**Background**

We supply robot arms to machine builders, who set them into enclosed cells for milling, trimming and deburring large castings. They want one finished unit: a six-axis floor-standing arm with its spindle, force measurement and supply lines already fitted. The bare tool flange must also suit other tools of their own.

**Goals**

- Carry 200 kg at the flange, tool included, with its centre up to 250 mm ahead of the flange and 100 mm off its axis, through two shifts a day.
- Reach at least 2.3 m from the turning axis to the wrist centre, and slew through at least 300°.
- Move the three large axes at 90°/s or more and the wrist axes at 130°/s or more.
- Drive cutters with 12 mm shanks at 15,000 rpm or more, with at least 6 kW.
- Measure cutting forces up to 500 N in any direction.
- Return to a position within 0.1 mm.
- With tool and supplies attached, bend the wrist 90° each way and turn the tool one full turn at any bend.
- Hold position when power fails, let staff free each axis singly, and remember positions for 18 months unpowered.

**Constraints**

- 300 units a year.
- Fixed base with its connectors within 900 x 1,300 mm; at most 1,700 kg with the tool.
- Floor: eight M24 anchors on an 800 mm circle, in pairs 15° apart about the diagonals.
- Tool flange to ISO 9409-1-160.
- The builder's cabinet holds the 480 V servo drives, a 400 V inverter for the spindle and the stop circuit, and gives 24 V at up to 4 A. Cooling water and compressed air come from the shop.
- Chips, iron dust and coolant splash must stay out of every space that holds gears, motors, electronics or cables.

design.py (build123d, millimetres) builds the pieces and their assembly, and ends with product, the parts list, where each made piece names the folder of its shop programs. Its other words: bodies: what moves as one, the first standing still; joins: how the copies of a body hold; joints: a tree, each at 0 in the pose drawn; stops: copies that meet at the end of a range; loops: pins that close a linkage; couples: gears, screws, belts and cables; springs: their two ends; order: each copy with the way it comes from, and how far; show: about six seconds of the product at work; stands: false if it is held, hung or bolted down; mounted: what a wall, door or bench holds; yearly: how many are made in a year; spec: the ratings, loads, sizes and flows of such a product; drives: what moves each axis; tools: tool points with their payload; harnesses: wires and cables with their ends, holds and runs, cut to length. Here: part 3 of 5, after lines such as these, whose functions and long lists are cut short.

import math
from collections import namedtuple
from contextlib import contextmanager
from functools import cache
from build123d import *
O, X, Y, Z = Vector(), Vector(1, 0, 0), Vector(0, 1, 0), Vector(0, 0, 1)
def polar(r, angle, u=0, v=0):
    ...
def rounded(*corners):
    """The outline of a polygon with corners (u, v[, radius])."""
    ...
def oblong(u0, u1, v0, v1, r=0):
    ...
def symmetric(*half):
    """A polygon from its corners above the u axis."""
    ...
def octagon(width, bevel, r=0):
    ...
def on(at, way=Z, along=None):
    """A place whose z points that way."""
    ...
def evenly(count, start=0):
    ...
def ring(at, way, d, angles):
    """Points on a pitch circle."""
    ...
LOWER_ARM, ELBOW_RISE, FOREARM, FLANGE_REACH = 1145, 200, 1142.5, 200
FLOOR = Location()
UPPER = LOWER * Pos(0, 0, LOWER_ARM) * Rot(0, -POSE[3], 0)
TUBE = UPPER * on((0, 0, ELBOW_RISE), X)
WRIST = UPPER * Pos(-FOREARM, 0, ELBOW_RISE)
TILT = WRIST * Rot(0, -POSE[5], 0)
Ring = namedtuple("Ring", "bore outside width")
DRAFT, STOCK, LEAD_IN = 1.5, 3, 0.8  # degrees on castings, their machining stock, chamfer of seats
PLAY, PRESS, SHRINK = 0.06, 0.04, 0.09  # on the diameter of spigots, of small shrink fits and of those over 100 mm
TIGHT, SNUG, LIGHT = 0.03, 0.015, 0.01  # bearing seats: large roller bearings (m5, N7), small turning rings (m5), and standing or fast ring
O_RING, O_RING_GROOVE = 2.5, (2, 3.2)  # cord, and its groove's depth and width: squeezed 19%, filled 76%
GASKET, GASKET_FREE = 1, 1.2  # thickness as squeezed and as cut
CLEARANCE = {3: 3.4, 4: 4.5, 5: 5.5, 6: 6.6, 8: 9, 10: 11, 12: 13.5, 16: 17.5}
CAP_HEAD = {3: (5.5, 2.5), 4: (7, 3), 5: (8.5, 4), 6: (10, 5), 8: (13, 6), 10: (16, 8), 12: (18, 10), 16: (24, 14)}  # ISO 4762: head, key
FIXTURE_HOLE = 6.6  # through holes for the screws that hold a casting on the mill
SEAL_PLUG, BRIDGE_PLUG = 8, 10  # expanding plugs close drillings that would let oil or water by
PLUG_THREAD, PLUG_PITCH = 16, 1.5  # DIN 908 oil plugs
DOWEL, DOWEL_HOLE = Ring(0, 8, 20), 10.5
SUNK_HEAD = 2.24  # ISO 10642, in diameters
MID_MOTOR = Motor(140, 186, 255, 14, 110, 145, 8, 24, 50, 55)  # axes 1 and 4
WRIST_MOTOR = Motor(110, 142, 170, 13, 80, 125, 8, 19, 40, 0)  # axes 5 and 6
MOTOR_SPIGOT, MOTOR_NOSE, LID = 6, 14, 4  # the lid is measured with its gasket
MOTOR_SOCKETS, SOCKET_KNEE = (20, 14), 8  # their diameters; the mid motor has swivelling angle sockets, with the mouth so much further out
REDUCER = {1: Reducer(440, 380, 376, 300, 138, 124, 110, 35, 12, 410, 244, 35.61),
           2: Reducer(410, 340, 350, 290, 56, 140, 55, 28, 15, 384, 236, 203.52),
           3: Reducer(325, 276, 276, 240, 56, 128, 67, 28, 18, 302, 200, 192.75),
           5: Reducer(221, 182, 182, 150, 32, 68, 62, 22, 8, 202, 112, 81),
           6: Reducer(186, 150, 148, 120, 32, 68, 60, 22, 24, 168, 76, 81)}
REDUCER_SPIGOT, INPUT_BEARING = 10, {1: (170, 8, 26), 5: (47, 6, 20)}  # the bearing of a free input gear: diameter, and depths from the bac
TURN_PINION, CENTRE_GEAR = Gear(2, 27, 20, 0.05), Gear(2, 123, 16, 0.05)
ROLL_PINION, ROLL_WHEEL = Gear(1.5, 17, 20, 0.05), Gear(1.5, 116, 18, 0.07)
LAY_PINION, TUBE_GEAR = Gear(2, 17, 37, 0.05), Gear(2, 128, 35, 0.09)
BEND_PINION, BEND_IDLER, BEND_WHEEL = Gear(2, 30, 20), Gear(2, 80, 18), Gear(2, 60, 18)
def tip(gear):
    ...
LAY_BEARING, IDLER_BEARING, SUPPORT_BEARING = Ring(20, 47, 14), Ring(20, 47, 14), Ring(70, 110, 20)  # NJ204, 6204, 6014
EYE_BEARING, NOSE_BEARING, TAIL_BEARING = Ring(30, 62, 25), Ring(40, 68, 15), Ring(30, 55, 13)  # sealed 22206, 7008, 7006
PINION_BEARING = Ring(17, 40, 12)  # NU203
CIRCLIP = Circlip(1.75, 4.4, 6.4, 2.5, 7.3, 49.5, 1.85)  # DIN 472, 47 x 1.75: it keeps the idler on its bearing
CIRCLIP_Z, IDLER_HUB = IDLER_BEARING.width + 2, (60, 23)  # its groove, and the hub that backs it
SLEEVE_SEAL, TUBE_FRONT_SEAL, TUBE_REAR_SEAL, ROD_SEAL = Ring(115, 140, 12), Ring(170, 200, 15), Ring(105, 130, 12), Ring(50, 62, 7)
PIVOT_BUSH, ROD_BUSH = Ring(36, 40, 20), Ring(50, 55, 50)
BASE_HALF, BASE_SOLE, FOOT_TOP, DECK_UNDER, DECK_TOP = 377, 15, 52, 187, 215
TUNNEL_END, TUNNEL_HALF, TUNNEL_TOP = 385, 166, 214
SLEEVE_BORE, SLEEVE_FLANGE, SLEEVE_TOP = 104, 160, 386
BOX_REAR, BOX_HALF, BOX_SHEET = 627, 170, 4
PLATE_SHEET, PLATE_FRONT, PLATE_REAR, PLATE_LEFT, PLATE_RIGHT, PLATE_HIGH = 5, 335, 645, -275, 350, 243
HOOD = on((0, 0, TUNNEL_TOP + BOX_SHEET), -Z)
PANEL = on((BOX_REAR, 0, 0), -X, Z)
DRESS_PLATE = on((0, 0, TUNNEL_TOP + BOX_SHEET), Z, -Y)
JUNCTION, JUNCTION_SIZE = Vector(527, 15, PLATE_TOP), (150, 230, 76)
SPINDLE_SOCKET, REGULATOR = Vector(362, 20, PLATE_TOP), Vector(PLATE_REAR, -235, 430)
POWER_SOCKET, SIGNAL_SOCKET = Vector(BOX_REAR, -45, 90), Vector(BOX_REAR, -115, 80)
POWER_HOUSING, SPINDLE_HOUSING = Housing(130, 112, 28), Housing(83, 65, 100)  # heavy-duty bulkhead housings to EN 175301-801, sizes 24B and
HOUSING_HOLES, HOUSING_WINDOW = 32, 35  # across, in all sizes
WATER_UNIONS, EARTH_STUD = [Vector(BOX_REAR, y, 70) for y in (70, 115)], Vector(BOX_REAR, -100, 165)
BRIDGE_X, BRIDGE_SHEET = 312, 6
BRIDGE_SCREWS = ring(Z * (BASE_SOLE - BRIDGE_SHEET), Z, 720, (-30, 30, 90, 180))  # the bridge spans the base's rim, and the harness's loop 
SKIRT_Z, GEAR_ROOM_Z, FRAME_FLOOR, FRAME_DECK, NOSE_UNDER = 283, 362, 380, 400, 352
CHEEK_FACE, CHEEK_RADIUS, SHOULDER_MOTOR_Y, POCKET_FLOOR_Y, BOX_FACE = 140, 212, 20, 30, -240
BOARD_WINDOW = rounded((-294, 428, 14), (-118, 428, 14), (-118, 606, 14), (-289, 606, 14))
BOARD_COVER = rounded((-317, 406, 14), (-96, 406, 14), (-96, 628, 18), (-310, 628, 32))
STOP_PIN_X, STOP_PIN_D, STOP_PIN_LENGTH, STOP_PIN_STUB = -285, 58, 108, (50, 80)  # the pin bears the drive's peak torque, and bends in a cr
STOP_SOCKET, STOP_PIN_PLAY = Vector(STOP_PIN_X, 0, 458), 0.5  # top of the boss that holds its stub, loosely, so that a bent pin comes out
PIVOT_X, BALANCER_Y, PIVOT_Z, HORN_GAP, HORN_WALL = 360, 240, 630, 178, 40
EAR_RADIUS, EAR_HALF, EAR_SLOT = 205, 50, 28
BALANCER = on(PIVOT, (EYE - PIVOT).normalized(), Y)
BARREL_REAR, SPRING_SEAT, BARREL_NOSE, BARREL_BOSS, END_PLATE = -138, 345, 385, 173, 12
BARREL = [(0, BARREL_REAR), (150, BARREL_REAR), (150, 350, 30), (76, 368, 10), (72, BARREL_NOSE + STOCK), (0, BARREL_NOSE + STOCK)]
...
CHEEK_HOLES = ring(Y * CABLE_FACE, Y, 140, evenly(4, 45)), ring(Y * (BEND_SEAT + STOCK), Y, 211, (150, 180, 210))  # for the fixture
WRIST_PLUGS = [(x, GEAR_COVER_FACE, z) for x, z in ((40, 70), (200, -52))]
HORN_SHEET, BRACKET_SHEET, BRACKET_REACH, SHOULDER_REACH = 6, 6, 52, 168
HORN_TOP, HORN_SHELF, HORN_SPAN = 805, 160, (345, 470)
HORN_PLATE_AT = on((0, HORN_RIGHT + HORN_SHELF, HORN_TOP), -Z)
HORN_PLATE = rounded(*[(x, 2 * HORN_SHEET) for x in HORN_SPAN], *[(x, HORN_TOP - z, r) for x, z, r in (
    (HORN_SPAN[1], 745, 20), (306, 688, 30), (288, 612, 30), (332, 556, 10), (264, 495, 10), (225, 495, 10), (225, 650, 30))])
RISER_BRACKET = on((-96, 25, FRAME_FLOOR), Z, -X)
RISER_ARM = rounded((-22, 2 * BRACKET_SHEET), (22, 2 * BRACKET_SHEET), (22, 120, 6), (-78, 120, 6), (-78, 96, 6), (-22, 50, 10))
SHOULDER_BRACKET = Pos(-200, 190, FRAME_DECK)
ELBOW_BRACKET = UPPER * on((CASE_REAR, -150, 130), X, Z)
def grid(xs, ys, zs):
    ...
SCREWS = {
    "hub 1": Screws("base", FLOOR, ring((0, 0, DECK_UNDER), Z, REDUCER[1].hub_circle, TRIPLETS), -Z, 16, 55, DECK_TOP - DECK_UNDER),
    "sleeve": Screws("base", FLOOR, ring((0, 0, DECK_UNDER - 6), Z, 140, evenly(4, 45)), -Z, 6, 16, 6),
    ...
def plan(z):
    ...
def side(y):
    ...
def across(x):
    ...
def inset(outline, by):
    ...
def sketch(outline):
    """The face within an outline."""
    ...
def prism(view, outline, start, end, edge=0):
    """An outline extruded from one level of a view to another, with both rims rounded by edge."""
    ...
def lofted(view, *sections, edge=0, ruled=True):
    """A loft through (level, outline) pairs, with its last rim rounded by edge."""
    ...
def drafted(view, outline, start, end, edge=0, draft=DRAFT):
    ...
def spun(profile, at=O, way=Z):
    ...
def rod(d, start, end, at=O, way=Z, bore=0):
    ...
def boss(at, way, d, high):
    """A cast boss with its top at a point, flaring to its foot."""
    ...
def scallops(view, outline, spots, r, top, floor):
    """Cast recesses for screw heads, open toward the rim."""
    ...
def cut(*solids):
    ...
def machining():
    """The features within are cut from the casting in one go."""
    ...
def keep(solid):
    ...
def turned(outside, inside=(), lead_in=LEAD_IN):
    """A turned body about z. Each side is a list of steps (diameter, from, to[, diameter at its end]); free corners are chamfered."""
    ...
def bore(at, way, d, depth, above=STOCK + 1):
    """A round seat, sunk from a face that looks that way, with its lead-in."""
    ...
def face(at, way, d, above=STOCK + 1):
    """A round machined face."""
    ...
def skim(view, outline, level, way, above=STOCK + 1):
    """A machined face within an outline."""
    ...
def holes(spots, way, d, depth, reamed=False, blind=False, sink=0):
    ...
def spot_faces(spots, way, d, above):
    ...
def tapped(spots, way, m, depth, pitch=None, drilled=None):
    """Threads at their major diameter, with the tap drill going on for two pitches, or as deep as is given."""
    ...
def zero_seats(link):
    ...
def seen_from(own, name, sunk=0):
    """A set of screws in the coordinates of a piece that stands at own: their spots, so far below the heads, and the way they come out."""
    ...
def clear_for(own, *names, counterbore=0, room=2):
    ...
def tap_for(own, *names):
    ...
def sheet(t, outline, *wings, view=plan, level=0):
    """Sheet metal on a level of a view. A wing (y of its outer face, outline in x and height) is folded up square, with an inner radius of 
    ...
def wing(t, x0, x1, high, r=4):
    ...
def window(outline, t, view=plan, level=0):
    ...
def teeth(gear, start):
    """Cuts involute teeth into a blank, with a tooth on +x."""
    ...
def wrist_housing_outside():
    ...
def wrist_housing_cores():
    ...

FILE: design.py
def make_wrist_housing():
    with BuildPart() as wrist:
        add(wrist_housing_outside())
        cut(*wrist_housing_cores())
        with machining():
            face((WRIST_REAR, 0, 0), X, 232)
            bore((WRIST_REAR, 0, 0), X, TUBE_SPIGOT[0], TUBE_SPIGOT[1] + 1)
            skim(side, inset(GEAR_CHEEK, -3), GEAR_FACE, Y)
            skim(side, inset(BEND_PLATE, -2), GEAR_FLOOR, Y)
            holes(BEND_DOWELS, Y, DOWEL.outside, BEND_DOWEL_DEEP + 0.5, reamed=True, blind=True)
            face((0, BEND_SEAT, 0), Y, REDUCER[5].outside + 3)
            bore((0, BEND_SEAT, 0), Y, REDUCER[5].nose, BEND_SEAT - GEAR_GAP + 1)
            skim(side, inset(CABLE_CHEEK, -3), CABLE_FACE, -Y)
            bore((0, CABLE_FACE, 0), -Y, SUPPORT_BEARING.outside + SNUG, SUPPORT_BEARING.width + 6)  # H7: the outer ring slides in
            holes(CHEEK_HOLES[0], -Y, FIXTURE_HOLE, -CABLE_FACE - FORK_GAP)
            holes(CHEEK_HOLES[1], Y, FIXTURE_HOLE, BEND_SEAT + STOCK - GEAR_GAP)
            tap_for(WRIST, "wrist", "case 5", "bend plate", "cable cover", "wrist gear cover", "cheek clip", "wrist clip", "upper wrist damper", "lower wrist damper")
            zero_seats("wrist")
    return wrist.part


@cache
def cable_cover_outside():
    rim = CABLE_FACE - GASKET
    with BuildPart() as cover:
        add(lofted(side, (rim + STOCK, CABLE_CHEEK), (rim - 12, inset(CABLE_CHEEK, 1)), (CABLE_COVER_FACE, CABLE_COVER_CROWN), edge=8))
        cut(*scallops(side, CABLE_CHEEK, CABLE_COVER_SCREWS, 7, CABLE_COVER_FACE - 1, CABLE_FACE - 11))
    return cover.part


@cache
def cable_cover_cores():
    rim, mouth = CABLE_FACE - GASKET, inset(CABLE_CHEEK, 23)
    with BuildPart() as room:
        add(lofted(side, (rim + 40, inset(mouth, 2)), (rim + STOCK, mouth), (rim - 16, inset(mouth, 2)), (CABLE_COVER_FACE + 6, inset(CABLE_COVER_CROWN, 4))))
        cut(*[boss(p + Y * 20, Y, 28, 16) for p in COVER_MOUNTS])
    return [room.part]


def make_cable_cover():
    with BuildPart() as cover:
        add(cable_cover_outside())
        cut(*cable_cover_cores())
        with machining():
            skim(side, inset(CABLE_CHEEK, -3), CABLE_FACE - GASKET, Y)
            clear_for(WRIST, "cable cover", counterbore=2)
            tapped(COVER_MOUNTS, -Y, PLUG_THREAD, 24, PLUG_PITCH)
    return cover.part


@cache
def wrist_gear_cover_outside():
    with BuildPart() as cover:
        add(drafted(side, GEAR_CHEEK, GEAR_FACE + GASKET - STOCK, GEAR_COVER_FACE, 30, draft=6))
        cut(*scallops(side, GEAR_CHEEK, GEAR_COVER_SCREWS, 7, GEAR_COVER_FACE + 1, GEAR_FACE + 11))
    return cover.part


@cache
def wrist_gear_cover_cores():
    with BuildPart() as room:
        add([drafted(side, inset(GEAR_CHEEK, 9), GEAR_FACE + GASKET - STOCK, end, 23, draft=6) for end in (GEAR_COVER_FACE - 7, GEAR_FACE - 40)])
        cut(*scallops(side, GEAR_CHEEK, GEAR_COVER_SCREWS, 13, GEAR_COVER_FACE, GEAR_FACE - 41))
        cut(*[boss(Vector(p) - Y * 14, -Y, 28, 8) for p in WRIST_PLUGS])
    return [room.part]


def make_wrist_gear_cover():
    with BuildPart() as cover:
        add(wrist_gear_cover_outside())
        cut(*wrist_gear_cover_cores())
        with machining():
            skim(side, inset(GEAR_CHEEK, -3), GEAR_FACE + GASKET, -Y)
            clear_for(WRIST, "wrist gear cover", counterbore=2)
            tapped(WRIST_PLUGS, Y, PLUG_THREAD, 17, PLUG_PITCH)
    return cover.part


@cache
def tilt_housing_outside():
    with BuildPart() as housing:
        add(spun(TILT_BARREL, O, X))
        add(spun([(0, 0), (81, 0), (81, TILT_HALF + STOCK), (0, TILT_HALF + STOCK)], O, Y))
        add(spun([(0, 0), (54, 0), (48, STOCK - TILT_LEFT), (0, STOCK - TILT_LEFT)], O, -Y))
    return housing.part


@cache
def tilt_housing_cores():
    return [rod(TILT_BORE, TILT_FRONT - 50, CAP_END + 30, O, X)]


def make_tilt_housing():
    with BuildPart() as housing:
        add(tilt_housing_outside())
        cut(*tilt_housing_cores())
        keep(on(O, X) * turned([(3 * TILT_HALF, TILT_FRONT, TILT_REAR)], [(REDUCER[6].pilot, TILT_FRONT, TILT_FRONT + 22), (TILT_BORE, TILT_FRONT + 22, TILT_REAR)]))
        with machining():
            face((0, TILT_HALF, 0), Y, 172, above=6)
            bore((0, TILT_HALF, 0), Y, REDUCER[5].hub, TILT_HALF - BEND_OUTPUT_Y)
            face((0, TILT_LEFT, 0), -Y, 100, above=6)
            bore((0, TILT_LEFT, 0), -Y, SUPPORT_BEARING.bore + 0.2, 4)
            bore((0, TILT_LEFT + 4, 0), -Y, SLEEVE_WAY, 27)
            tap_for(TILT, "case 6", "hub 5", "support", "motor cap")
            zero_seats("tilt")
    return housing.part


@cache
def barrel_outside():
    with BuildPart() as barrel:
        add(spun(BARREL))
        add(lofted(plan, (BARREL_REAR - 2, BARREL_FLANGE), (BARREL_REAR + 26, BARREL_FLANGE), (BARREL_REAR + 38, inset(BARREL_FLANGE, 14))))
        add(spun([(0, BARREL_REAR + 20), (171, BARREL_REAR + 20), (170, BARREL_REAR + 46, 10), (148, BARREL_REAR + 62), (0, BARREL_REAR + 62)]))
        add([boss(way * (BARREL_BOSS + STOCK), way, 96, 36 + STOCK) for way in (X, -X)])
        add(prism(across, [(-u, v, r) for u, v, r in BARREL_LUG[::-1]], -10, 10, 2))
    return barrel.part


@cache
def barrel_cores():
    return [spun(BARREL_CORE)]


def make_balancer_barrel():
    with BuildPart() as barrel:
        add(barrel_outside())
        cut(*barrel_cores())
        with machining():
            face((0, 0, BARREL_REAR), -Z, 372, above=7)
            face((0, 0, BARREL_NOSE), Z, 150, above=7)
            bore((0, 0, BARREL_NOSE), Z, GUIDE_D, BARREL_NOSE - SPRING_SEAT + 1)
            for way in (X, -X):
                face(way * BARREL_BOSS, way, 102)
                holes([way * BARREL_BOSS], way, PIVOT_BUSH.outside, PIVOT_BUSH.width + 1, reamed=True, blind=True)
            holes([(10, -163, 118)], X, 14, 20)
            tap_for(BALANCER, "end plate", "guide")
        holes(*seen_from(BALANCER, "end plate", END_PLATE), FIXTURE_HOLE, 58)
    return barrel.part


@cache
def rod_eye_outside():
    end, blend = -EYE_NECK - STOCK, EYE_SHANK + EYE_BLEND
    level = -math.sqrt((EYE_OUTSIDE + EYE_BLEND) ** 2 - blend ** 2) - 0.5
    outline = [(0, 0, EYE_OUTSIDE), (-blend, level, -EYE_BLEND), (3 - EYE_SHANK, end + 3, 3), (EYE_SHANK - 3, end + 3, 3), (blend, level, -EYE_BLEND)]
    with BuildPart() as eye:
        for out in (-1, 1):
            add(drafted(across, outline, 0, out * (EYE_WIDTH / 2 + STOCK)))
        for out in (-1, 1):
            cut(drafted(across, [(0, 0, EYE_BEARING.outside / 2 - 5)], out * 30, 0))
    return eye.part


def make_rod_eye():
    with BuildPart() as eye:
        add(rod_eye_outside())
        with machining():
            for way in (X, -X):
                face(way * EYE_WIDTH / 2, way, 2 * EYE_OUTSIDE + 2, above=6)
            bore(X * EYE_WIDTH / 2, X, EYE_BEARING.outside - TIGHT, (EYE_WIDTH + EYE_BEARING.width) / 2)
            face((0, 0, -EYE_NECK), -Z, 76, above=5)
            tapped([(0, 0, -EYE_NECK)], -Z, ROD_THREAD[0], ROD_THREAD[2] + 5, ROD_THREAD[1])
    return eye.part


# ================================================================ turned pieces
def make_cable_sleeve():
    with BuildPart() as sleeve:
        add(turned([(SLEEVE_FLANGE, DECK_UNDER - 6, DECK_UNDER), (SLEEVE_SEAL.bore, DECK_UNDER, SLEEVE_TOP)], [(SLEEVE_BORE, DECK_UNDER - 6, SLEEVE_TOP)], 2))
        cut(o_ring_groove(SLEEVE_SEAL.bore, SLEEVE_GROOVE_Z))
        clear_for(FLOOR, "sleeve")
    return sleeve.part


def make_stop_pin():
    d, high = STOP_PIN_STUB
    with BuildPart() as pin:
        add(turned([(STOP_PIN_D, -STOP_PIN_LENGTH, 0), (d - STOP_PIN_PLAY, 0, high)], lead_in=1.5))
        tap_for(Pos(STOP_PIN_X, 0, NOSE_UNDER), "stop pin")
    return pin.part


@cache
def make_pivot_pin():
    (d, thick), s = PIVOT_CAP, SCREWS["left pivot"]
    shoulder = BARREL_BOSS + 0.5 - HORN_GAP - HORN_WALL
    with BuildPart() as pin:
        add(turned([(PIVOT_BUSH.bore - PLAY, shoulder - PIVOT_BUSH.width, shoulder), (PIVOT_SEAT + PRESS, shoulder, 0), (d, 0, thick)], lead_in=1))
        holes(s.spots, Z, CLEARANCE[s.m], thick, sink=SUNK_HEAD * s.m)
        tapped(ring(Z * thick, Z, PIVOT_CIRCLE, evenly(2)), Z, 8, thick + 1)
    return pin.part


def make_eye_shaft():
    with BuildPart() as shaft:
        add(turned([(EYE_BEARING.bore, -EAR_HALF, EYE_BEARING.width / 2), (EYE_BEARING.bore + 6 - PLAY, EYE_BEARING.width / 2, EAR_HALF - 2), (66, EAR_HALF - 2, EAR_HALF + 4)]))
        clear_for(EYE_SHAFT_AT, "eye shaft")
    return shaft.part


def make_eye_spacer():
    with BuildPart() as spacer:
        add(turned([(EYE_BEARING.bore + 8, -EAR_SLOT, -EYE_BEARING.width / 2)], [(EYE_BEARING.bore + 0.2, -EAR_SLOT, -EYE_BEARING.width / 2)], 0.3))
    return spacer.part


def make_pull_rod():
    d, pitch, long = ROD_THREAD
    tail, relief = -PISTON_WIDTH - ROD_TAIL, ROD_LENGTH + 2 * pitch
    with BuildPart() as pull:
        add(turned([(d, tail, 0), (ROD_D - PLAY, 0, ROD_LENGTH), (d - 1.5 * pitch, ROD_LENGTH, relief), (d, relief, ROD_LENGTH + long)], lead_in=0))
        chamfer(pull.edges().group_by(Axis.Z)[0] + pull.edges().group_by(Axis.Z)[-1], 2)
        for out in (-1, 1):
            skim(across, ROD_FLAT, out * ROD_FLATS / 2, X * out, above=3)
    return pull.part


def make_piston():
    with BuildPart() as piston:
        add(turned([(PISTON_D, -PISTON_WIDTH, -PISTON_LEDGE), (OUTER_SPRING.outside - 2 * OUTER_SPRING.wire - 3, -PISTON_LEDGE, 0),
                    (INNER_SPRING.outside - 2 * INNER_SPRING.wire - 3, 0, PISTON_BOSS)], [(ROD_THREAD[0] + 0.2, -PISTON_WIDTH, 0), (ROD_D + 4, 0, PISTON_BOSS)], 1))
    return piston.part


def make_rod_guide():
    d, thick = GUIDE_FLANGE
    seal = thick - ROD_SEAL.width
    with BuildPart() as guide:
        add(turned([(GUIDE_D - PLAY, -GUIDE_LENGTH, 0), (d, 0, thick)],
                   [(ROD_D + 2, -GUIDE_LENGTH, seal - 2 * ROD_BUSH.width), (ROD_BUSH.outside, seal - 2 * ROD_BUSH.width, seal), (ROD_SEAL.outside, seal, thick)], 0.5))
        clear_for(BALANCER * Pos(0, 0, BARREL_NOSE), "guide")
    return guide.part


def make_end_cap():
    with BuildPart() as cap:
        add(turned([(84, -20, -5, 124), (160, -5, 0)], [(0, -20, -16), (70, -16, 0)]))
        clear_for(BALANCER * Pos(0, 0, BARREL_REAR - END_PLATE), "end cap")
    return cap.part


def make_turn_pinion():
    g = TURN_PINION
    with BuildPart() as pinion:
        add(turned([(2 * tip(g), 0, g.width), (44, g.width, 54)], [(MID_MOTOR.shaft - PRESS, 0, 54)], 0.5))
        teeth(g, 0)
    return pinion.part


def make_roll_pinion():
    g, start, bottom = ROLL_PINION, CASE_FRONT + 8, CASE_FRONT + MID_MOTOR.shaft_length
    collar, end = WHEEL_X - 1 + g.width, LAY_REAR_X + PINION_BEARING.width
    with BuildPart() as pinion:
        add(turned([(40, start, ROLL_NECK[1]), ROLL_NECK, (2 * tip(g), WHEEL_X - 1, collar), (ROLL_NECK[0], collar, LAY_REAR_X), (PINION_BEARING.bore + LIGHT, LAY_REAR_X, end)],
                   [(MID_MOTOR.shaft - PRESS, start, bottom), (0, bottom, end)], 0.5))
        teeth(g, WHEEL_X - 1)
    return pinion.part


@cache
def make_eccentric_cup():
    (flange, thick), seat, long = CUP_FLANGE, LAY_BEARING.outside - LIGHT, LAY_BEARING.width - 0.5
    with BuildPart() as cup:
        add(turned([(CUP_D - LIGHT, -long, -thick), (flange, -thick, 0)], [(seat - 3 * CUP_THROW, -long, 0)], 0.6))
        cut(rod(seat, -long, 0, X * CUP_THROW))
        holes(ring(O, Z, CUP_CIRCLE, evenly(CUP_HOLES)), Z, CLEARANCE[4], thick)
    return cup.part


def make_lay_shaft():
    g, b, start = LAY_PINION, LAY_BEARING, CASE_FLOOR + 1
    with BuildPart() as shaft:
        add(turned([(b.bore + SNUG, CASE_FLOOR - b.width, CASE_FLOOR), (LAY_NECK, CASE_FLOOR, start), (2 * tip(g), start, start + g.width), (LAY_NECK, start + g.width, WHEEL_X),
                    (LAY_SEAT + LAY_SHRINK, WHEEL_X, LAY_SHOULDER_X), (b.bore + SNUG, LAY_SHOULDER_X, LAY_SHOULDER_X + b.width)], lead_in=0.5))
        teeth(g, start)
    return shaft.part


def spur_wheel(gear, inside):
    with BuildPart() as wheel:
        add(turned([(2 * tip(gear), 0, gear.width)], inside, 0.5))
        teeth(gear, 0)
    return wheel.part


def make_roll_wheel():
    g, long = ROLL_WHEEL, LAY_SHOULDER_X - WHEEL_X
    with BuildPart() as wheel:
        add(turned([(2 * tip(g), 0, g.width), (WHEEL_HUB, g.width, long)], [(LAY_SEAT, 0, long)], 0.5))
        teeth(g, 0)
    return wheel.part


def make_tube_gear():
    wide = TUBE_KEY[0]
    with BuildPart() as gear:
        add(spur_wheel(TUBE_GEAR, [(TUBE_GEAR_SEAT, 0, TUBE_GEAR.width)]))
        cut(prism(plan, oblong(-KEYWAY_TOP, KEYWAY_TOP, -wide / 2, wide / 2), 0, TUBE_GEAR.width))
    return gear.part


def make_bend_wheel():
    with BuildPart() as wheel:
        add(spur_wheel(BEND_WHEEL, [(BEND_STUB, 0, BEND_WHEEL.width)]))
        cut(prism(plan, oblong(0, BEND_KEYWAY_TOP, -BEND_KEY / 2, BEND_KEY / 2), 0, BEND_WHEEL.width))
    return wheel.part


def make_bend_idler():
    g, (hub, long) = BEND_IDLER, IDLER_HUB
    with BuildPart() as idler:
        add(turned([(2 * tip(g), 0, g.width), (hub, g.width, long)], [(IDLER_BEARING.outside - 5, 0, 2), (IDLER_BEARING.outside - SNUG, 2, long)], 0.5))
        cut(rod(CIRCLIP.groove, CIRCLIP_Z, CIRCLIP_Z + CIRCLIP.slot))
        teeth(g, 0)
    return idler.part


def make_bend_pinion():
    g = BEND_PINION
    with BuildPart() as pinion:
        add(turned([(36, -16, -1), (2 * tip(g), -1, g.width - 1)], [(WRIST_MOTOR.shaft - PRESS, -16, g.width - 1)], 0.5))
        teeth(g, -1)
    return pinion.part


def make_idler_stud():
    foot, top = GEAR_FACE - GEAR_PLANE, IDLER_BEARING.width + 2
    with BuildPart() as stud:
        add(turned([(26, foot, 2), (IDLER_BEARING.bore, 2, top)], [(10.2, foot, top)], 0.5))
    return stud.part


def make_support_sleeve():
    with BuildPart() as sleeve:
        add(turned([(SUPPORT_BEARING.bore + SNUG, 0, SUPPORT_LENGTH - 6), (80, SUPPORT_LENGTH - 6, SUPPORT_LENGTH)], [(SLEEVE_WAY, 0, SUPPORT_LENGTH)], 1))
        clear_for(SUPPORT_AT, "support")
    return sleeve.part


def make_motor_cap():
    high = CAP_END - TILT_REAR
    with BuildPart() as cap:
        add(turned([(182, GASKET, 6), (156, 6, high, 128)], [(TILT_BORE, GASKET, 4), (TILT_BORE, 4, high - 5, 122), (0, high - 5, high)]))
        clear_for(TILT * on((TILT_REAR, 0, 0), X), "motor cap")
    return cap.part


def make_tool_flange():
    recess, deep = FLANGE_RECESS
    seat = -FLANGE_REACH - TWIST_OUTPUT_X
    heads = seat + SCREWS["hub 6"].grip
    with BuildPart() as flange:
        add(turned([(FLANGE_D, -FLANGE_LENGTH, 0)], [(152, -FLANGE_LENGTH, seat - 4), (REDUCER[6].hub, seat - 4, seat), (30, seat, heads), (recess - 4, heads, -deep),
                                                      (recess, -deep, 0)]))
        clear_for(FLANGE_AT, "hub 6")
        tapped(ring(O, Z, FLANGE_CIRCLE, evenly(12, 90)[1:]), Z, 12, 22)
        holes(ring(O, Z, FLANGE_CIRCLE, [90]), Z, FLANGE_DOWEL, 13.5, reamed=True, blind=True)
        zero_seats("tool")
    return flange.part


def make_sensor_adapter():
    pilot, deep = SENSOR_PILOT
    with BuildPart() as adapter:
        add(turned([(FLANGE_RECESS[0] - PLAY, -6, 0), (FLANGE_D, 0, ADAPTER)], [(50, -6, ADAPTER - deep - 1), (pilot, ADAPTER - deep - 1, ADAPTER)]))
        clear_for(FLANGE_AT, "adapter", counterbore=14)
        tapped(*seen_from(FLANGE_AT, "sensor", SCREWS["sensor"].grip), 8, ADAPTER + 1)
        holes(ring(O, Z, FLANGE_CIRCLE, [90]), -Z, FLANGE_DOWEL, 11.5, reamed=True, blind=True)
        holes([(*SENSOR_DOWEL, ADAPTER)], Z, DOWEL.outside, DOWEL_HOLE, reamed=True, blind=True)
    return adapter.part


def make_spindle_nose():
    b, (low, high) = NOSE_BEARING, NOSE_BEARINGS
    with BuildPart() as nose:
        add(turned([(NOSE_D, NOSE_END, NOSE_FLANGE), (SPINDLE_SQUARE, NOSE_FLANGE, SPINDLE_FOOT), (STATOR.outside - TIGHT, SPINDLE_FOOT, SPINDLE_FOOT + SPINDLE_SPIGOT)],
                   [(b.outside, NOSE_END, low + b.width), (b.outside - 6, low + b.width, high), (b.outside, high, SPINDLE_FOOT + SPINDLE_SPIGOT)], 1))
        clear_for(SPINDLE, "nose", counterbore=8)
        for z, way in ((NOSE_END, -Z), (SPINDLE_FOOT + SPINDLE_SPIGOT, Z)):
            holes([(AIR_WAY_X, 0, z)], way, AIR_WAY, 64, blind=True)
        tapped([(0, NOSE_D / 2, LOCK_Z)], Y, PLUG_THREAD, 25, PLUG_PITCH)
        tap_for(SPINDLE, "nose guard")
    return nose.part


def make_spindle_shaft():
    # It is balanced to G2.5 with its rotor on; the small drillings that this leaves in the rotor's end rings aren't drawn
    (low, high), (thread, _), (_, start, stop) = NOSE_BEARINGS, COLLET_THREAD, SHAFT_RELIEF
    seat, floor, end = NOSE_BEARING.bore + LIGHT, SHAFT_END + COLLET_SEAT, TAIL_Z + TAIL_BEARING.width
    with BuildPart() as shaft:
        add(turned([(thread, SHAFT_END, low - 10), (SHAFT_COLLAR, low - 10, low), (seat, low, start), SHAFT_RELIEF, (seat, stop, high + 12),
                    (seat, high + 12, high + 14, SPINDLE_NUT.bore), (SPINDLE_NUT.bore, high + 14, high + 30), (ROTOR.bore + 2, high + 30, STATOR_Z),
                    (ROTOR.bore + PRESS, STATOR_Z, TAIL_Z), (TAIL_BEARING.bore + LIGHT, TAIL_Z, end)],
                   [(COLLET_MOUTH, SHAFT_END, floor, COLLET_MOUTH - COLLET_SEAT * COLLET_TAPER), (0, floor, end)], 0.5))
        holes([(0, SHAFT_RELIEF[0] / 2, LOCK_Z)], Y, LOCK_BAR, SHAFT_RELIEF[0])
    return shaft.part


def make_bearing_spacer():
    s, top = BEARING_SPACER, NOSE_BEARINGS[1]
    with BuildPart() as spacer:
        add(turned([(s.outside, top - s.width, top)], [(s.bore, top - s.width, top)], 0.5))
        holes([(0, s.outside / 2, LOCK_Z)], Y, LOCK_BAR + 1, s.outside)
    return spacer.part


def make_nose_guard():
    """Its spigot keeps the front bearing in, and closes round the shaft's collar as a gap seal."""
    top = NOSE_BEARINGS[0]
    with BuildPart() as guard:
        add(turned([(GUARD_D - 10, GUARD_END, GUARD_END + 5, GUARD_D), (GUARD_D, GUARD_END + 5, NOSE_END - 19), (GUARD_D, NOSE_END - 19, NOSE_END, NOSE_D + 2),
                    (NOSE_BEARING.outside - PLAY, NOSE_END, top)],
                   [(GUARD_ROOM, GUARD_END, GUARD_FLOOR), (SHAFT_COLLAR + 0.6, GUARD_FLOOR, top - 2), (NOSE_BEARING.outside - 8, top - 2, top)]))
        spot_faces(ring((0, 0, GUARD_END + 24), Z, GUARD_D + 6, evenly(12)), -Z, 16, 25)
        holes([(AIR_WAY_X, 0, GUARD_FLOOR)], -Z, AIR_WAY, NOSE_END - GUARD_FLOOR)
        clear_for(SPINDLE, "nose guard")
    return guard.part


def make_spindle_housing():
    back = SPINDLE_SQUARE / 2
    with BuildPart() as housing:
        extrude(plan(SPINDLE_FOOT) * sketch(octagon(SPINDLE_SQUARE, SPINDLE_BEVEL)), SPINDLE_HEAD - SPINDLE_FOOT)
        keep(turned([(2 * SPINDLE_SQUARE, SPINDLE_FOOT, SPINDLE_HEAD)], [(STATOR.outside, SPINDLE_FOOT, STATOR_Z - 10), (STATOR.outside - 4, STATOR_Z - 10, STATOR_Z),
                                                                        (STATOR_SEAT, STATOR_Z, SPINDLE_HEAD)]))
        holes([(-back, 0, LEAD_PORT_Z)], -X, 20, 19)
        holes([(*p, SPINDLE_HEAD) for p in WATER_DRILLINGS], Z, WATER_WAY, WATER_DEPTH, blind=True)
        holes([(*p, SPINDLE_FOOT) for p in WATER_DRILLINGS], -Z, SEAL_PLUG, SPINDLE_HEAD - SPINDLE_FOOT - WATER_DEPTH, blind=True)
        spot_faces(WATER_CROSSINGS, Y, 12, SPINDLE_BEVEL)
        holes(WATER_CROSSINGS, Y, SEAL_PLUG, WATER_CROSSINGS[0].Y - WATER_PORTS[0].Y, blind=True)
        holes([(back, *p) for p in SPINDLE_DOWELS], X, DOWEL.outside, DOWEL_HOLE, reamed=True, blind=True)
        tapped([(back, 0, STATOR_DIMPLE.Z)], X, 8, back - STATOR_DIMPLE.X)
        tap_for(SPINDLE, "nose", "spindle cap", "spindle", "terminal box")
    return housing.part


@cache
def make_guide_rod():
    long = REAR_BLOCK_X - FRONT_BLOCK_X - BLOCK
    with BuildPart() as guide:
        add(rod(RAIL_ROD_D, 0, long))
        tapped([O], -Z, 8, 14)
        tapped([Z * long], Z, 8, 14)
    return guide.part


# ================================================================ milled pieces
def make_spindle_cap():
    mouth, floor = SPINDLE_HEAD - SPINDLE_SPIGOT, TAIL_Z + TAIL_BEARING.width + TAIL_SPRING.width
    with BuildPart() as cap:
        extrude(plan(SPINDLE_HEAD) * sketch(octagon(SPINDLE_SQUARE, SPINDLE_BEVEL, 6)), SPINDLE_TOP - SPINDLE_HEAD)
        add(turned([(CAP_SPIGOT, mouth, SPINDLE_HEAD + 2)], lead_in=0.5))
        bore(Z * mouth, -Z, TAIL_BEARING.outside + LIGHT, floor - mouth, above=1)  # the bearing floats on its spring as the shaft warms
        bore(Z * floor, -Z, TAIL_SPRING.bore - 2, 12, above=1)
        spot_faces([(*p, SPINDLE_HEAD + WATER_SEAL[2]) for p in WATER_DRILLINGS], -Z, WATER_SEAL[0] + 2 * WATER_SEAL[1], 2)
        holes([(p.X, p.Y, mouth) for p in (*WATER_PORTS, AIR_PORT)], -Z, 8, 61)
        holes([(*p, mouth) for p in WATER_DRILLINGS[2:]], -Z, 8, WATER_BRIDGE_Z + 6 - mouth, blind=True)
        holes([(SPINDLE_SQUARE / 2, p.Y + math.copysign(1, p.Y), WATER_BRIDGE_Z) for p in WATER_PORTS], X, BRIDGE_PLUG, SPINDLE_SQUARE / 2 - WATER_PORTS[0].X, blind=True)
        tapped([*WATER_PORTS, AIR_PORT], Z, 12, 12, 1.5)
        clear_for(SPINDLE, "spindle cap", counterbore=49)
    return cap.part


def clamp_block(bottom):
    half = [(46, bottom, 3), (46, BLOCK_TOP - BLOCK, 5.5), (RING_EARS + 10, BLOCK_TOP - BLOCK, 2), (RING_EARS + 10, BLOCK_TOP, 2)]
    return rounded(*half, *[(-u, v, r) for u, v, r in half[::-1]])


def make_carriage():
    long, end, past = 2 * BLOCK + CARRIAGE_TAIL, CARRIAGE_X + BLOCK + CARRIAGE_TAIL, RING_EARS + 24
    with BuildPart() as carriage:
        extrude(across(CARRIAGE_X - BLOCK) * sketch(clamp_block(RAIL_Z + RAIL_SHEET + 2)), long)
        skim(plan, oblong(CARRIAGE_X + BLOCK, end + BLOCK / 2, -past, past, 12), TAIL_TOP, Z, above=BLOCK_TOP - TAIL_TOP + 1)
        holes(grid([end], (-RAIL_ROD_Y, RAIL_ROD_Y), [RAIL_ROD_Z]), X, RAIL_ROD_D + 0.2, long)
        tap_for(UPPER, "carriage clamp")
    return carriage.part


def strap_block_section():
    return across(-BLOCK_LENGTH / 2) * (sketch(STRAP_BLOCK) - sketch([(0, 0, FLANGE_D / 2)])).face()


def make_strap_block():
    with BuildPart() as block:
        extrude(strap_block_section(), BLOCK_LENGTH, X)
        holes([(0, -BLOCK_HALF, CARRIER_Z)], -Y, CARRIER_SEAT, 2 * BLOCK_HALF, sink=CARRIER_SEAT + 2 * LEAD_IN)
        clear_for(STRAP_AT, "strap block", counterbore=24)
        tap_for(STRAP_AT, "near tab", "far tab")
    return block.part


def make_clamp_head():
    with BuildPart() as head:
        extrude(side(HEAD_Y) * sketch(CLAMP_HEAD), HEAD_LENGTH / 2, both=True)
        holes([(0, HEAD_Y + HEAD_LENGTH / 2, CARRIER_Z)], Y, CARRIER_SEAT, HEAD_LENGTH, sink=CARRIER_SEAT + 2 * LEAD_IN)
        clear_for(STRAP_AT, "clamp head", counterbore=14)
        tap_for(STRAP_AT, "wrist clamps")
    return head.part


def make_carrier_tube():
    with BuildPart() as tube:
        add(rod(CARRIER.outside, BLOCK_HALF - CARRIER.width, BLOCK_HALF, Z * CARRIER_Z, Y, bore=CARRIER.bore))
        tap_for(STRAP_AT, "strap block", "clamp head")
    return tube.part

# ================================================================ sheet and plate
def socket_window(u, v, long, wide):
    return oblong(u - long / 2, u + long / 2, v - wide / 2, v + wide / 2, 3)


def make_box_hood():
    t, high = BOX_SHEET, TUNNEL_TOP - 8
    with BuildPart() as hood:
        sheet(t, oblong(PLATE_FRONT, BOX_REAR + 12, 2 * t - BOX_HALF, BOX_HALF - 2 * t, 4), *[(y, wing(t, TUNNEL_END, 502, high)) for y in (-BOX_HALF, BOX_HALF)])
        window(socket_window(SPINDLE_SOCKET.X, -SPINDLE_SOCKET.Y, HOUSING_WINDOW, SPINDLE_HOUSING.window), t)
        holes([(JUNCTION.X, -JUNCTION.Y, 0)], -Z, 34, t)
        holes(*seen_from(HOOD, "dress plate", PLATE_SHEET), CLEARANCE[8], t)
        tap_for(HOOD, "panel left", "panel right")
    return hood.part


def make_connector_panel():
    t, half, low, high = BOX_SHEET, BOX_HALF + BOX_SHEET, 6, TUNNEL_TOP - 4
    with BuildPart() as panel:
        sheet(t, oblong(low, high, 2 * t - half, half - 2 * t), *[(y, wing(t, low, high, 149)) for y in (-half, half)])
        window(socket_window(POWER_SOCKET.Z, POWER_SOCKET.Y, POWER_HOUSING.window, HOUSING_WINDOW), t)
        holes([(SIGNAL_SOCKET.Z, SIGNAL_SOCKET.Y, 0)], -Z, 20.3, t)
        holes([(p.Z, p.Y, 0) for p in WATER_UNIONS], -Z, 16.3, t)
        clear_for(PANEL, "panel left", "panel right", "earth")
        tap_for(PANEL, "power socket")
    return panel.part


def make_dress_plate():
    t = PLATE_SHEET
    with BuildPart() as plate:
        sheet(t, rounded((-PLATE_RIGHT, PLATE_FRONT, 30), (-PLATE_LEFT, PLATE_FRONT, 30), (-PLATE_LEFT, PLATE_REAR - 2 * t), (-PLATE_RIGHT, PLATE_REAR - 2 * t)),
              (PLATE_REAR, wing(t, -PLATE_RIGHT, -PLATE_LEFT, PLATE_HIGH)))
        window(socket_window(-SPINDLE_SOCKET.Y, SPINDLE_SOCKET.X, SPINDLE_HOUSING.window, HOUSING_WINDOW), t)
        holes([(-JUNCTION.Y, JUNCTION.X, 0)], -Z, 34, t)
        holes(grid(range(-280, 200, 60), [PLATE_REAR], (165, 222)), Y, CLEARANCE[8], t)
        clear_for(DRESS_PLATE, "dress plate", "regulator")
        tap_for(DRESS_PLATE, "junction box", "spindle socket")
    return plate.part


def make_cable_bridge():
    with BuildPart() as bridge:
        sheet(BRIDGE_SHEET, [(p.X, p.Y, 10) for p in BRIDGE_SCREWS], level=BASE_SOLE - BRIDGE_SHEET)
        clear_for(FLOOR, "bridge")
        tap_for(FLOOR, "base clip")
    return bridge.part


def cable_bracket(own, name, x0, x1, reach, high=0, arm=None):
    t = BRACKET_SHEET
    with BuildPart() as bracket:
        sheet(t, rounded((x0, 0, 6), (x1, 0, 6), (x1, reach - 2 * t), (x0, reach - 2 * t)), (reach, arm or wing(t, x0, x1, high, 6)))
        clear_for(own, f"{name} bracket")
        tap_for(own, f"{name} clip")
    return bracket.part


def make_riser_bracket():
    return cable_bracket(RISER_BRACKET, "riser", -22, 22, BRACKET_REACH, arm=RISER_ARM)


def make_shoulder_bracket():
    return cable_bracket(SHOULDER_BRACKET, "shoulder", -32, 32, SHOULDER_REACH, 126)


def make_elbow_bracket():
    return cable_bracket(ELBOW_BRACKET, "elbow", -90, 48, BRACKET_REACH, 38)


def make_horn_plate():
    t, (front, rear) = HORN_SHEET, HORN_SPAN
    with BuildPart() as plate:
        sheet(t, rounded((rear - 55, 0, 10), (rear, 0, 20), (rear, HORN_SHELF - 2 * t), (front, HORN_SHELF - 2 * t)), (HORN_SHELF, HORN_PLATE))
        clear_for(HORN_PLATE_AT, "horn plate")
        tap_for(HORN_PLATE_AT, "horn clamp")
    return plate.part


def make_anchor_plate():
    t, half, reach = ANCHOR_SHEET, ANCHOR_HALF, ANCHOR.Y - SADDLE_HALF - FOOT_SHEET
    with BuildPart() as plate:
        sheet(t, rounded((-half, 2 * t - reach), (half, 2 * t - reach), (half, CLAMP_EARS + 12, 8), (-half, CLAMP_EARS + 12, 8)), (-reach, wing(t, -half, half, ANCHOR_WING)))
        clear_for(ANCHOR_AT, "anchor plate")
        tap_for(ANCHOR_AT, "anchor clamp")
    return plate.part


def button_spots(y):
    return [(BUTTON_X, y, BUTTON_Z + (k - 2.5) * BUTTON_PITCH) for k in range(6)]


def make_board_cover():
    with BuildPart() as cover:
        sheet(COVER_SHEET, BOARD_COVER, view=side, level=COVER_Y)
        holes(button_spots(COVER_Y), Y, 12, COVER_SHEET)
        holes([BUS_SOCKET], -Y, 16.3, COVER_SHEET)
        clear_for(FLOOR, "board cover")
        tap_for(FLOOR, "button guard", "brake board", "rating plate")
    return cover.part


def make_rating_plate():
    with BuildPart() as plate:
        sheet(RATING_SHEET, RATING_PLATE, view=side, level=COVER_Y - COVER_SHEET)
        clear_for(FLOOR, "rating plate")
    return plate.part


def make_button_guard():
    with BuildPart() as guard:
        sheet(GUARD_SHEET, BUTTON_GUARD, view=side, level=COVER_Y - COVER_SHEET - GASKET)
        holes(button_spots(COVER_Y - COVER_SHEET - GASKET), Y, 14, GUARD_SHEET)
        clear_for(FLOOR, "button guard")
    return guard.part


def gasket(own, screws, view, level, outline, opening=None, dowels=()):
    with BuildPart() as seal:
        sheet(GASKET_FREE, outline, view=view, level=level)
        if opening:
            window(opening, GASKET_FREE, view, level)
        spots, way = seen_from(own, screws, SCREWS[screws].grip - GASKET)
        holes([*spots, *dowels], way, CLEARANCE[SCREWS[screws].m], GASKET_FREE)
    return seal.part


def make_board_gasket():
    return gasket(FLOOR, "board cover", side, BOX_FACE, BOARD_COVER, BOARD_WINDOW)


def make_button_membrane():
    return gasket(FLOOR, "button guard", side, COVER_Y - COVER_SHEET, BUTTON_GUARD)


def make_gear_case_gasket():
    return gasket(UPPER, "gear cover", across, CASE_RIM, GEAR_CASE, inset(GEAR_CASE, CASE_WALL), [(CASE_RIM + GASKET, *p) for p in CASE_DOWELS])


def make_wrist_gear_gasket():
    return gasket(WRIST, "wrist gear cover", side, GEAR_FACE + GASKET, GEAR_CHEEK, inset(GEAR_CHEEK, CHEEK_RIM))


def make_cable_cover_gasket():
    return gasket(WRIST, "cable cover", side, CABLE_FACE, CABLE_CHEEK, inset(CABLE_CHEEK, 23))


def make_oval_gasket():
    return gasket(TUBE * OVAL_AT, "oval cover", plan, 0, OVAL, OVAL_WINDOW)


def make_motor_cap_gasket():
    return gasket(TILT * on((TILT_REAR, 0, 0), X), "motor cap", plan, 0, [(0, 0, 91)], [(0, 0, TILT_BORE / 2)])


def make_lid_gasket(axis):
    m = MOTOR[axis]
    return gasket(MOTOR_AT[axis], f"lid {axis}", plan, -m.length - GASKET, terminal_outline(m), octagon(m.square - 36, 0.3 * m.square, 5))


@cache
def make_main_motor_lid_gasket():
    return make_lid_gasket(2)


@cache
def make_mid_motor_lid_gasket():
    return make_lid_gasket(1)


def make_motor_lid(axis):
    m = MOTOR[axis]
    with BuildPart() as lid:
        sheet(LID - GASKET, terminal_outline(m), level=-m.length - LID)
        clear_for(MOTOR_AT[axis], f"lid {axis}")
    return lid.part


@cache
def make_main_motor_lid():
    return make_motor_lid(2)


@cache
def make_mid_motor_lid():
    return make_motor_lid(1)


def make_end_plate():
    with BuildPart() as plate:
        sheet(END_PLATE, BARREL_FLANGE, level=BARREL_REAR - END_PLATE)
        holes([(0, 0, BARREL_REAR)], Z, 72, END_PLATE)
        clear_for(BALANCER, "end plate")
        tap_for(BALANCER, "end cap")
    return plate.part


def make_oval_cover():
    with BuildPart() as cover:
        sheet(OVAL_SHEET, OVAL, level=GASKET)
        clear_for(TUBE * OVAL_AT, "oval cover")
    return cover.part


def make_bend_plate():
    with BuildPart() as plate:
        sheet(GEAR_FACE - GEAR_FLOOR, BEND_PLATE, view=side, level=GEAR_FACE)
        bore((BEND_MOTOR_X, GEAR_FLOOR, 0), -Y, WRIST_MOTOR.pilot, GEAR_FACE - GEAR_FLOOR + 0.5, above=1)
        holes(BEND_DOWELS, -Y, DOWEL.outside, DOWEL.width - BEND_DOWEL_DEEP + 0.5, reamed=True, blind=True)
        clear_for(WRIST, "bend plate")
        tap_for(WRIST, "motor 5", "idler")
    return plate.part


def make_retractor_foot():
    t, half = FOOT_SHEET, SADDLE_HALF + FOOT_SHEET
    wall = rounded((-385, 2 * t), (200, 2 * t), (200, 70, 6), (-40, 70, 6), (-60, 40, 10), (-385, 40, 8))
    with BuildPart() as foot:
        sheet(t, oblong(-385, 200, 2 * t - half, half - 2 * t), (-half, wall), (half, wall))
        tap_for(RAIL_FOOT_AT, "anchor plate")
        clear_for(RAIL_FOOT_AT, "retractor left", "retractor right", "rear block")
        holes(*seen_from(RAIL_FOOT_AT, "rail", RAIL_SHEET), CLEARANCE[8], t)
    return foot.part


def make_retractor_rail():
    t, half, front = RAIL_SHEET, 62, FRONT_BLOCK_X - BLOCK / 2 - 4
    wall = rounded((front, 2 * t), (150, 2 * t), (150, 12), (310, 80, 3), (310, 90, 3), (front, 90, 4))
    ramp = rounded((front, 2 * t), (150, 2 * t), (150, 20, 4), (-20, 90, 40), (front, 90, 4))  # the bight rides up it as it is drawn in
    with BuildPart() as rail:
        sheet(t, oblong(front, 150, 2 * t - half, half - 2 * t), (-half, wall), (half, ramp))
        clear_for(RAIL_AT, "front block", "rail")
        holes(*seen_from(RAIL_AT, "rear block", FOOT_SHEET), CLEARANCE[8], t)
    return rail.part


def make_front_block():
    with BuildPart() as block:
        sheet(BLOCK, clamp_block(RAIL_Z + RAIL_SHEET), view=across, level=FRONT_BLOCK_X - BLOCK / 2)
        clear_for(UPPER, "rod fronts")
        tap_for(UPPER, "front block", "front ring")
    return block.part


def make_rear_block():
    with BuildPart() as block:
        sheet(BLOCK, oblong(-54, 54, RAIL_Z + RAIL_SHEET, TAIL_TOP, 3), view=across, level=REAR_BLOCK_X - BLOCK / 2)
        clear_for(UPPER, "rod rears")
        tap_for(UPPER, "rear block")
    return block.part


def strap_knees():
    """The centres (y, z) of the bends at a half strap's ear and tab; a short flat lies between each and the rolled part."""
    t = STRAP_SHEET
    reach = math.hypot(FLANGE_D / 2 + 2 * t, STRAP_FLAT)
    return [(-y, up * math.sqrt(reach ** 2 - y ** 2)) for y, up in ((STRAP_SLIT / 2 + 2 * t, -1), (BLOCK_HALF + 2 * t, 1))]


def strap_outline(top):
    (wide, end), knee = STRAP_EAR, strap_knees()[0][1]
    half = [(wide / 2, end, 3), (STRAP_WIDTH / 2, knee - STRAP_SHEET, 3), (STRAP_WIDTH / 2, top, 3)]
    return rounded(*half, *[(-u, v, corner) for u, v, corner in half[::-1]])


@cache
def make_wrist_strap():
    t, r, (ear, tab), end = STRAP_SHEET, FLANGE_D / 2, strap_knees(), STRAP_EAR[1]
    section = [(ear[0] + t, end, 0), (ear[0] + 2 * t, end, 0), (*ear, 2 * t), (0, 0, -r), (*tab, 2 * t), (tab[0] + 2 * t, STRAP_TAB, 0), (tab[0] + t, STRAP_TAB, 0),
               (*tab, -t), (0, 0, r + t), (*ear, -t)]
    with BuildPart() as strap:
        extrude(across(0) * sketch(section), STRAP_WIDTH, both=True)
        keep(prism(side, strap_outline(STRAP_TAB), -FLANGE_D, 0))
        clear_for(STRAP_AT, "strap", "near tab")
    return strap.part


def make_spindle_plate():
    with BuildPart() as plate:
        sheet(SPINDLE_PLATE, rounded((-60, -102, 8), (60, -102, 8), (92, -36, 20), (92, 36, 20), (62, 138, 8), (-62, 138, 8), (-92, 36, 20), (-92, -36, 20)),
              view=across, level=PLATE_X - SPINDLE_PLATE)
        clear_for(TILT, "spindle plate")
        clear_for(TILT, "spindle", counterbore=10)
        holes([(PLATE_X, *p) for p in PLATE_DOWELS], X, DOWEL.outside, DOWEL_HOLE, reamed=True, blind=True)
        holes([(PLATE_X - SPINDLE_PLATE, *p) for p in SPINDLE_DOWELS], -X, DOWEL.outside, DOWEL_HOLE, reamed=True, blind=True)
    return plate.part


# ================================================================ springs and boards
def coil(spring):
    with BuildPart() as body:
        add(rod(spring.outside, 0, spring.fitted, bore=spring.outside - 2 * spring.wire))
    return body.part


def make_outer_spring():
    return coil(OUTER_SPRING)


def make_core_spring():
    return coil(CORE_SPRING)


def make_inner_spring():
    return coil(INNER_SPRING)


@cache
def make_return_spring():
    return coil(RETURN_SPRING)


def bare_board(size, posts):
    with BuildPart() as board:
        with BuildSketch():
            Rectangle(*size)
            with Locations(*posts):
                Circle(1.6, mode=Mode.SUBTRACT)
        extrude(amount=BOARD_THICK)
    return board.part


def make_measuring_board():
    return bare_board(MEASURING_BOARD, MEASURING_BOARD_POSTS)


def make_brake_board():
    return bare_board(BRAKE_BOARD, BRAKE_BOARD_POSTS)


# ================================================================ bought units
def hexagon(across_flats):
    return rounded(*[polar(across_flats / math.sqrt(3), a) for a in evenly(6)])


def terminal_outline(m):
    a = m.square / 2
    return symmetric((-a, a - 12, 4), (12 - a, a, 4), (a - 38, a, 10), (a + MOTOR_NOSE, 27, 6))


def motor_sockets(m):
    """The mouths of the power and the signal socket, which look along x."""
    if m.box:
        return [Vector(m.square / 2 + MOTOR_NOSE + 3, y, m.box / 2 - m.length) for y in (-12, 13)]
    return [Vector(m.square / 2, y, -m.length / 2) for y in (-8, 8)]


def motor_rooms(m):
    """The bore, and where winding, brake and resolver begin and end."""
    return m.square - 26, (-0.6 * m.length, -m.flange - 10), (-0.8 * m.length, -0.66 * m.length), (-0.94 * m.length, -0.85 * m.length)


def make_motor(axis):
    m = MOTOR[axis]
    a, (inside, winding, brake, resolver) = m.square / 2, motor_rooms(m)
    corners = ring(O, Z, m.circle, evenly(4, 45))
    with BuildPart() as case:
        add(prism(plan, oblong(-a, a, -a, a), -m.flange, 0))
        keep(rod(m.corners, -m.flange, 0))
        add(prism(plan, octagon(m.square - 4 * bool(m.box), 0.2 * m.square + (0 if m.box else 10), 5), -m.flange, m.box - m.length))
        if m.box:
            add(prism(plan, terminal_outline(m), m.box - m.length, -m.length, 1.5))
            add(prism(plan, octagon(m.square, 0.19 * m.square, 5), m.box - m.length + 3, 1.7 * m.box - m.length, 1.5))
            cut(*[Rot(0, 0, k) * prism(plan, [(m.circle / 2, 0, m.screw - 1), (m.circle, 0, 3 * m.screw)], -m.flange, -m.length) for k in evenly(4, 45)])
            add([rod(d, -4, (SOCKET_KNEE + 10) * (m == MID_MOTOR), p, X) for d, p in zip(MOTOR_SOCKETS, motor_sockets(m))])
        add(turned([(m.pilot - PLAY, -1, MOTOR_SPIGOT)]))
        cut(o_ring_groove(m.pilot, MOTOR_SPIGOT / 2))
        cut(rod(m.shaft + 6 + PLAY, resolver[0], MOTOR_SPIGOT), rod(inside, *winding), rod(inside, *brake), rod(inside / 2 + 12, *resolver))
        cut(*[rod(CLEARANCE[m.screw], -m.flange, 0, p) for p in corners])
        if m.box:
            tap_for(MOTOR_AT[axis], f"lid {axis}")
    return case.part


@cache
def make_motor_rotor(m):
    inside, (rear, front), _, resolver = motor_rooms(m)
    with BuildPart() as rotor:
        add(turned([(m.shaft + 6, resolver[0] + 0.5, rear + 12), (0.6 * inside - 1.5, rear + 12, front - 12), (m.shaft + 6, front - 12, 8), (m.shaft, 8, m.shaft_length)], lead_in=0.5))
    return rotor.part


@cache
def make_motor_winding(m):
    inside, (rear, front), _, _ = motor_rooms(m)
    with BuildPart() as winding:
        add(turned([(inside - 10, rear, rear + 12), (inside, rear + 12, front - 12), (inside - 10, front - 12, front)], [(0.6 * inside, rear, front)], 2))
    return winding.part


def make_motor_brake(m):
    inside, _, room, _ = motor_rooms(m)
    return plain_ring(Ring(m.shaft + 7, inside, room[1] - room[0]), room[0])


def make_motor_resolver(m):
    inside, _, _, room = motor_rooms(m)
    return plain_ring(Ring(m.shaft + 7, inside / 2 + 12, room[1] - room[0]), room[0])


def main_bearing(axis):
    """A reducer's angular-contact bearing, and where the two stand."""
    r = REDUCER[axis]
    size = Ring(r.hub - round(r.hub / 16), r.hub + 10, round(r.length / 8))
    return size, (8 - r.length, -r.stand_out - 4 - size.width)


def make_reducer_case(axis):
    r, (bearing, seats) = REDUCER[axis], main_bearing(axis)
    back = -r.length - TWIST_BACK if axis == 6 else 2 - r.length
    spigot = -r.seat - REDUCER_SPIGOT
    tail = [(r.pilot - PLAY, back, -r.seat)] if axis > 3 else [(r.pilot - 14, back, spigot), (r.pilot - PLAY, spigot, -r.seat)]
    with BuildPart() as case:
        add(turned(tail + [(r.outside, -r.seat, r.flange - r.seat), (r.nose - PLAY, r.flange - r.seat, -r.stand_out)]))
        cut(rod(r.hub + PLAY, -r.length - 0.5, 0), *[rod(bearing.outside, z, z + bearing.width) for z in seats])
        clear_for(CASE_AT[axis], f"case {axis}")
        if axis in CASE_SEAL:
            cut(o_ring_groove(*CASE_SEAL[axis]))
        if axis == 6:
            cut(rod(WRIST_MOTOR.pilot, back, 0))
            tap_for(CASE_AT[6], "motor 6")
    return case.part


def make_reducer_hub(axis):
    r, (bearing, seats) = REDUCER[axis], main_bearing(axis)
    with BuildPart() as hub:
        add(turned([(r.hub - PLAY, -r.length, 0)]))
        cut(rod(r.bore, -r.length, 0 if axis == 1 else -0.35 * r.length))
        cut(*[rod(bearing.outside, z - PLAY, z + bearing.width + PLAY, bore=bearing.bore - PLAY) for z in seats])
        if axis in INPUT_BEARING:
            d, start, end = INPUT_BEARING[axis]
            cut(rod(d + PLAY, start - r.length - PLAY, end - r.length + PLAY))
        (clear_for if axis == 5 else tap_for)(HUB_AT[axis], f"hub {axis}")
    return hub.part


def make_input_gear(axis):
    m, r = MOTOR[axis], REDUCER[axis]
    end = (MOTOR_AT[axis].position - CASE_AT[axis].position).length - 0.35 * r.length - 1
    with BuildPart() as gear:
        add(turned([(r.bore - 1, 8, end)], [(m.shaft - PRESS, 8, m.shaft_length + 1), (0, m.shaft_length + 1, end)]))
    return gear.part


def make_bend_input():
    r, (d, start, end) = REDUCER[5], INPUT_BEARING[5]
    back = BEND_OUTPUT_Y + r.length - GEAR_PLANE
    with BuildPart() as shaft:
        add(turned([(r.bore - PLAY, back - 0.6 * r.length, back - end), (d, back - end, back - start), (r.bore - PLAY, back - start, 0),
                    (BEND_STUB - LIGHT, 0, BEND_WHEEL.width - BEND_NIP)]))
        cut(prism(plan, oblong(BEND_KEY_FLOOR, BEND_STUB, -BEND_KEY / 2, BEND_KEY / 2), BEND_KEY_SPAN[0], BEND_WHEEL.width))
        tap_for(BEND_WHEEL_AT, "bend wheel")
    return shaft.part


def make_bend_key():
    with BuildPart() as key:
        add(prism(plan, oblong(BEND_KEY_FLOOR, BEND_KEY_FLOOR + BEND_KEY, -BEND_KEY / 2, BEND_KEY / 2), *BEND_KEY_SPAN))
    return key.part


def make_centre_gear():
    g, shank, (d, start, end) = CENTRE_GEAR, REDUCER[1].bore - PLAY, INPUT_BEARING[1]
    back = DECK_TOP + REDUCER[1].length - CENTRE_GEAR_Z
    with BuildPart() as gear:
        add(turned([(shank, -90, back - end), (d, back - end, back - start), (shank, back - start, 0), (2 * tip(g), 0, g.width)],
                   [(SLEEVE_SEAL.bore + 5, -90, g.width)], 0))
        teeth(g, 0)
    return gear.part


def o_ring_groove(d, z):
    # The faces of the reducer hubs and of the bend plate get flange sealant, which isn't drawn
    deep, wide = O_RING_GROOVE
    return rod(d + 1, z - wide / 2, z + wide / 2, bore=d - 2 * deep)


@cache
def make_o_ring(d):
    """For the groove of a spigot of this diameter."""
    with BuildPart() as seal:
        Torus(d / 2 - O_RING_GROOVE[0] + O_RING / 2, O_RING / 2)
    return seal.part


@cache
def make_water_seal():
    inside, cord, _ = WATER_SEAL
    with BuildPart() as seal:
        Torus((inside + cord) / 2, cord / 2)
    return seal.part


@cache
def make_seal_plug(d, long=10):
    with BuildPart() as plug:
        add(turned([(d, 0, long)], lead_in=0.5))
    return plug.part


@cache
def plain_ring(size, start=0):
    with BuildPart() as body:
        add(rod(size.outside, start, start + size.width, bore=size.bore))
    return body.part


@cache
def bearing_ring(size, outer):
    """The inner ring with its rolling elements, or the outer ring with its raceway."""
    a, b, w = size.bore / 2, size.outside / 2, size.width
    low, high, track, gap = a + 0.3 * (b - a), a + 0.7 * (b - a), a + 0.8 * (b - a), PLAY / 2
    with BuildPart() as body:
        if outer:
            add(spun([(b, 0), (b, w), (high, w), (high, 0.75 * w + gap), (track + gap, 0.75 * w + gap), (track + gap, 0.25 * w - gap), (high, 0.25 * w - gap), (high, 0)]))
        else:
            add(spun([(a + 0.6, 0), (a, 0.6), (a, w - 0.6), (a + 0.6, w), (low, w), (low, 0.75 * w), (track, 0.75 * w), (track, 0.25 * w), (low, 0.25 * w), (low, 0)]))
    return body.part


@cache
def roller_ring(size, outer):
    """A separable NJ bearing: the outer ring with its rollers, or the inner ring with its one rib."""
    a, b, w = size.bore / 2, size.outside / 2, size.width
    track, rib, high, gap = a + 0.24 * (b - a), a + 0.36 * (b - a), a + 0.7 * (b - a), PLAY / 2
    with BuildPart() as body:
        if outer:
            add(spun([(b, 0), (b, w), (high, w), (high, 0.8 * w - gap), (track + gap, 0.8 * w - gap), (track + gap, 0.2 * w), (high, 0.2 * w), (high, 0)]))
        else:
            add(spun([(a + 0.6, 0), (a, 0.6), (a, w - 0.6), (a + 0.6, w), (rib, w), (rib, 0.8 * w), (track, 0.8 * w), (track, 1.5), (track - 0.6, 0)]))
    return body.part


@cache
def make_screw(m, length):
    head, key = CAP_HEAD[m]
    with BuildPart() as screw:
        add(spun([(0, -length), (m / 2 - 0.4, -length), (m / 2, 0.4 - length), (m / 2, 0), (head / 2, 0), (head / 2, 0.9 * m), (head / 2 - 0.1 * m, m), (0, m)]))
        cut(prism(plan, hexagon(key), m, 0.45 * m))
    return screw.part


@cache
def make_sunk_screw(m, length):
    head = SUNK_HEAD * m
    with BuildPart() as screw:
        add(spun([(0, -length), (m / 2 - 0.4, -length), (m / 2, 0.4 - length), (m / 2, (m - head) / 2), (head / 2, 0), (0, 0)]))
        cut(prism(plan, hexagon(2 * m / 3), 0, -0.4 * m))
    return screw.part


@cache
def make_shear_screw(m, length):
    """As it stays once its hexagon has sheared off."""
    head = CAP_HEAD[m][0]
    with BuildPart() as screw:
        add(spun([(0, -length), (m / 2 - 0.4, -length), (m / 2, 0.4 - length), (m / 2, 0), (head / 2, 0), (head / 2, 0.2 * m), (0.35 * m, 0.6 * m), (0, 0.6 * m)]))
    return screw.part


def make_set_screw(m, length):
    with BuildPart() as screw:
        add(turned([(m, -length, 0)], lead_in=0.6))
        cut(prism(plan, hexagon(m / 2), 0, -m / 2))
    return screw.part


@cache
def make_dowel():
    with BuildPart() as pin:
        add(turned([(DOWEL.outside - 0.03, 0, DOWEL.width)], lead_in=0.5))
    return pin.part


@cache
def make_nut(m, across_flats, high):
    with BuildPart() as nut:
        add(prism(plan, hexagon(across_flats), 0, high))
        cut(rod(m, 0, high))
    return nut.part
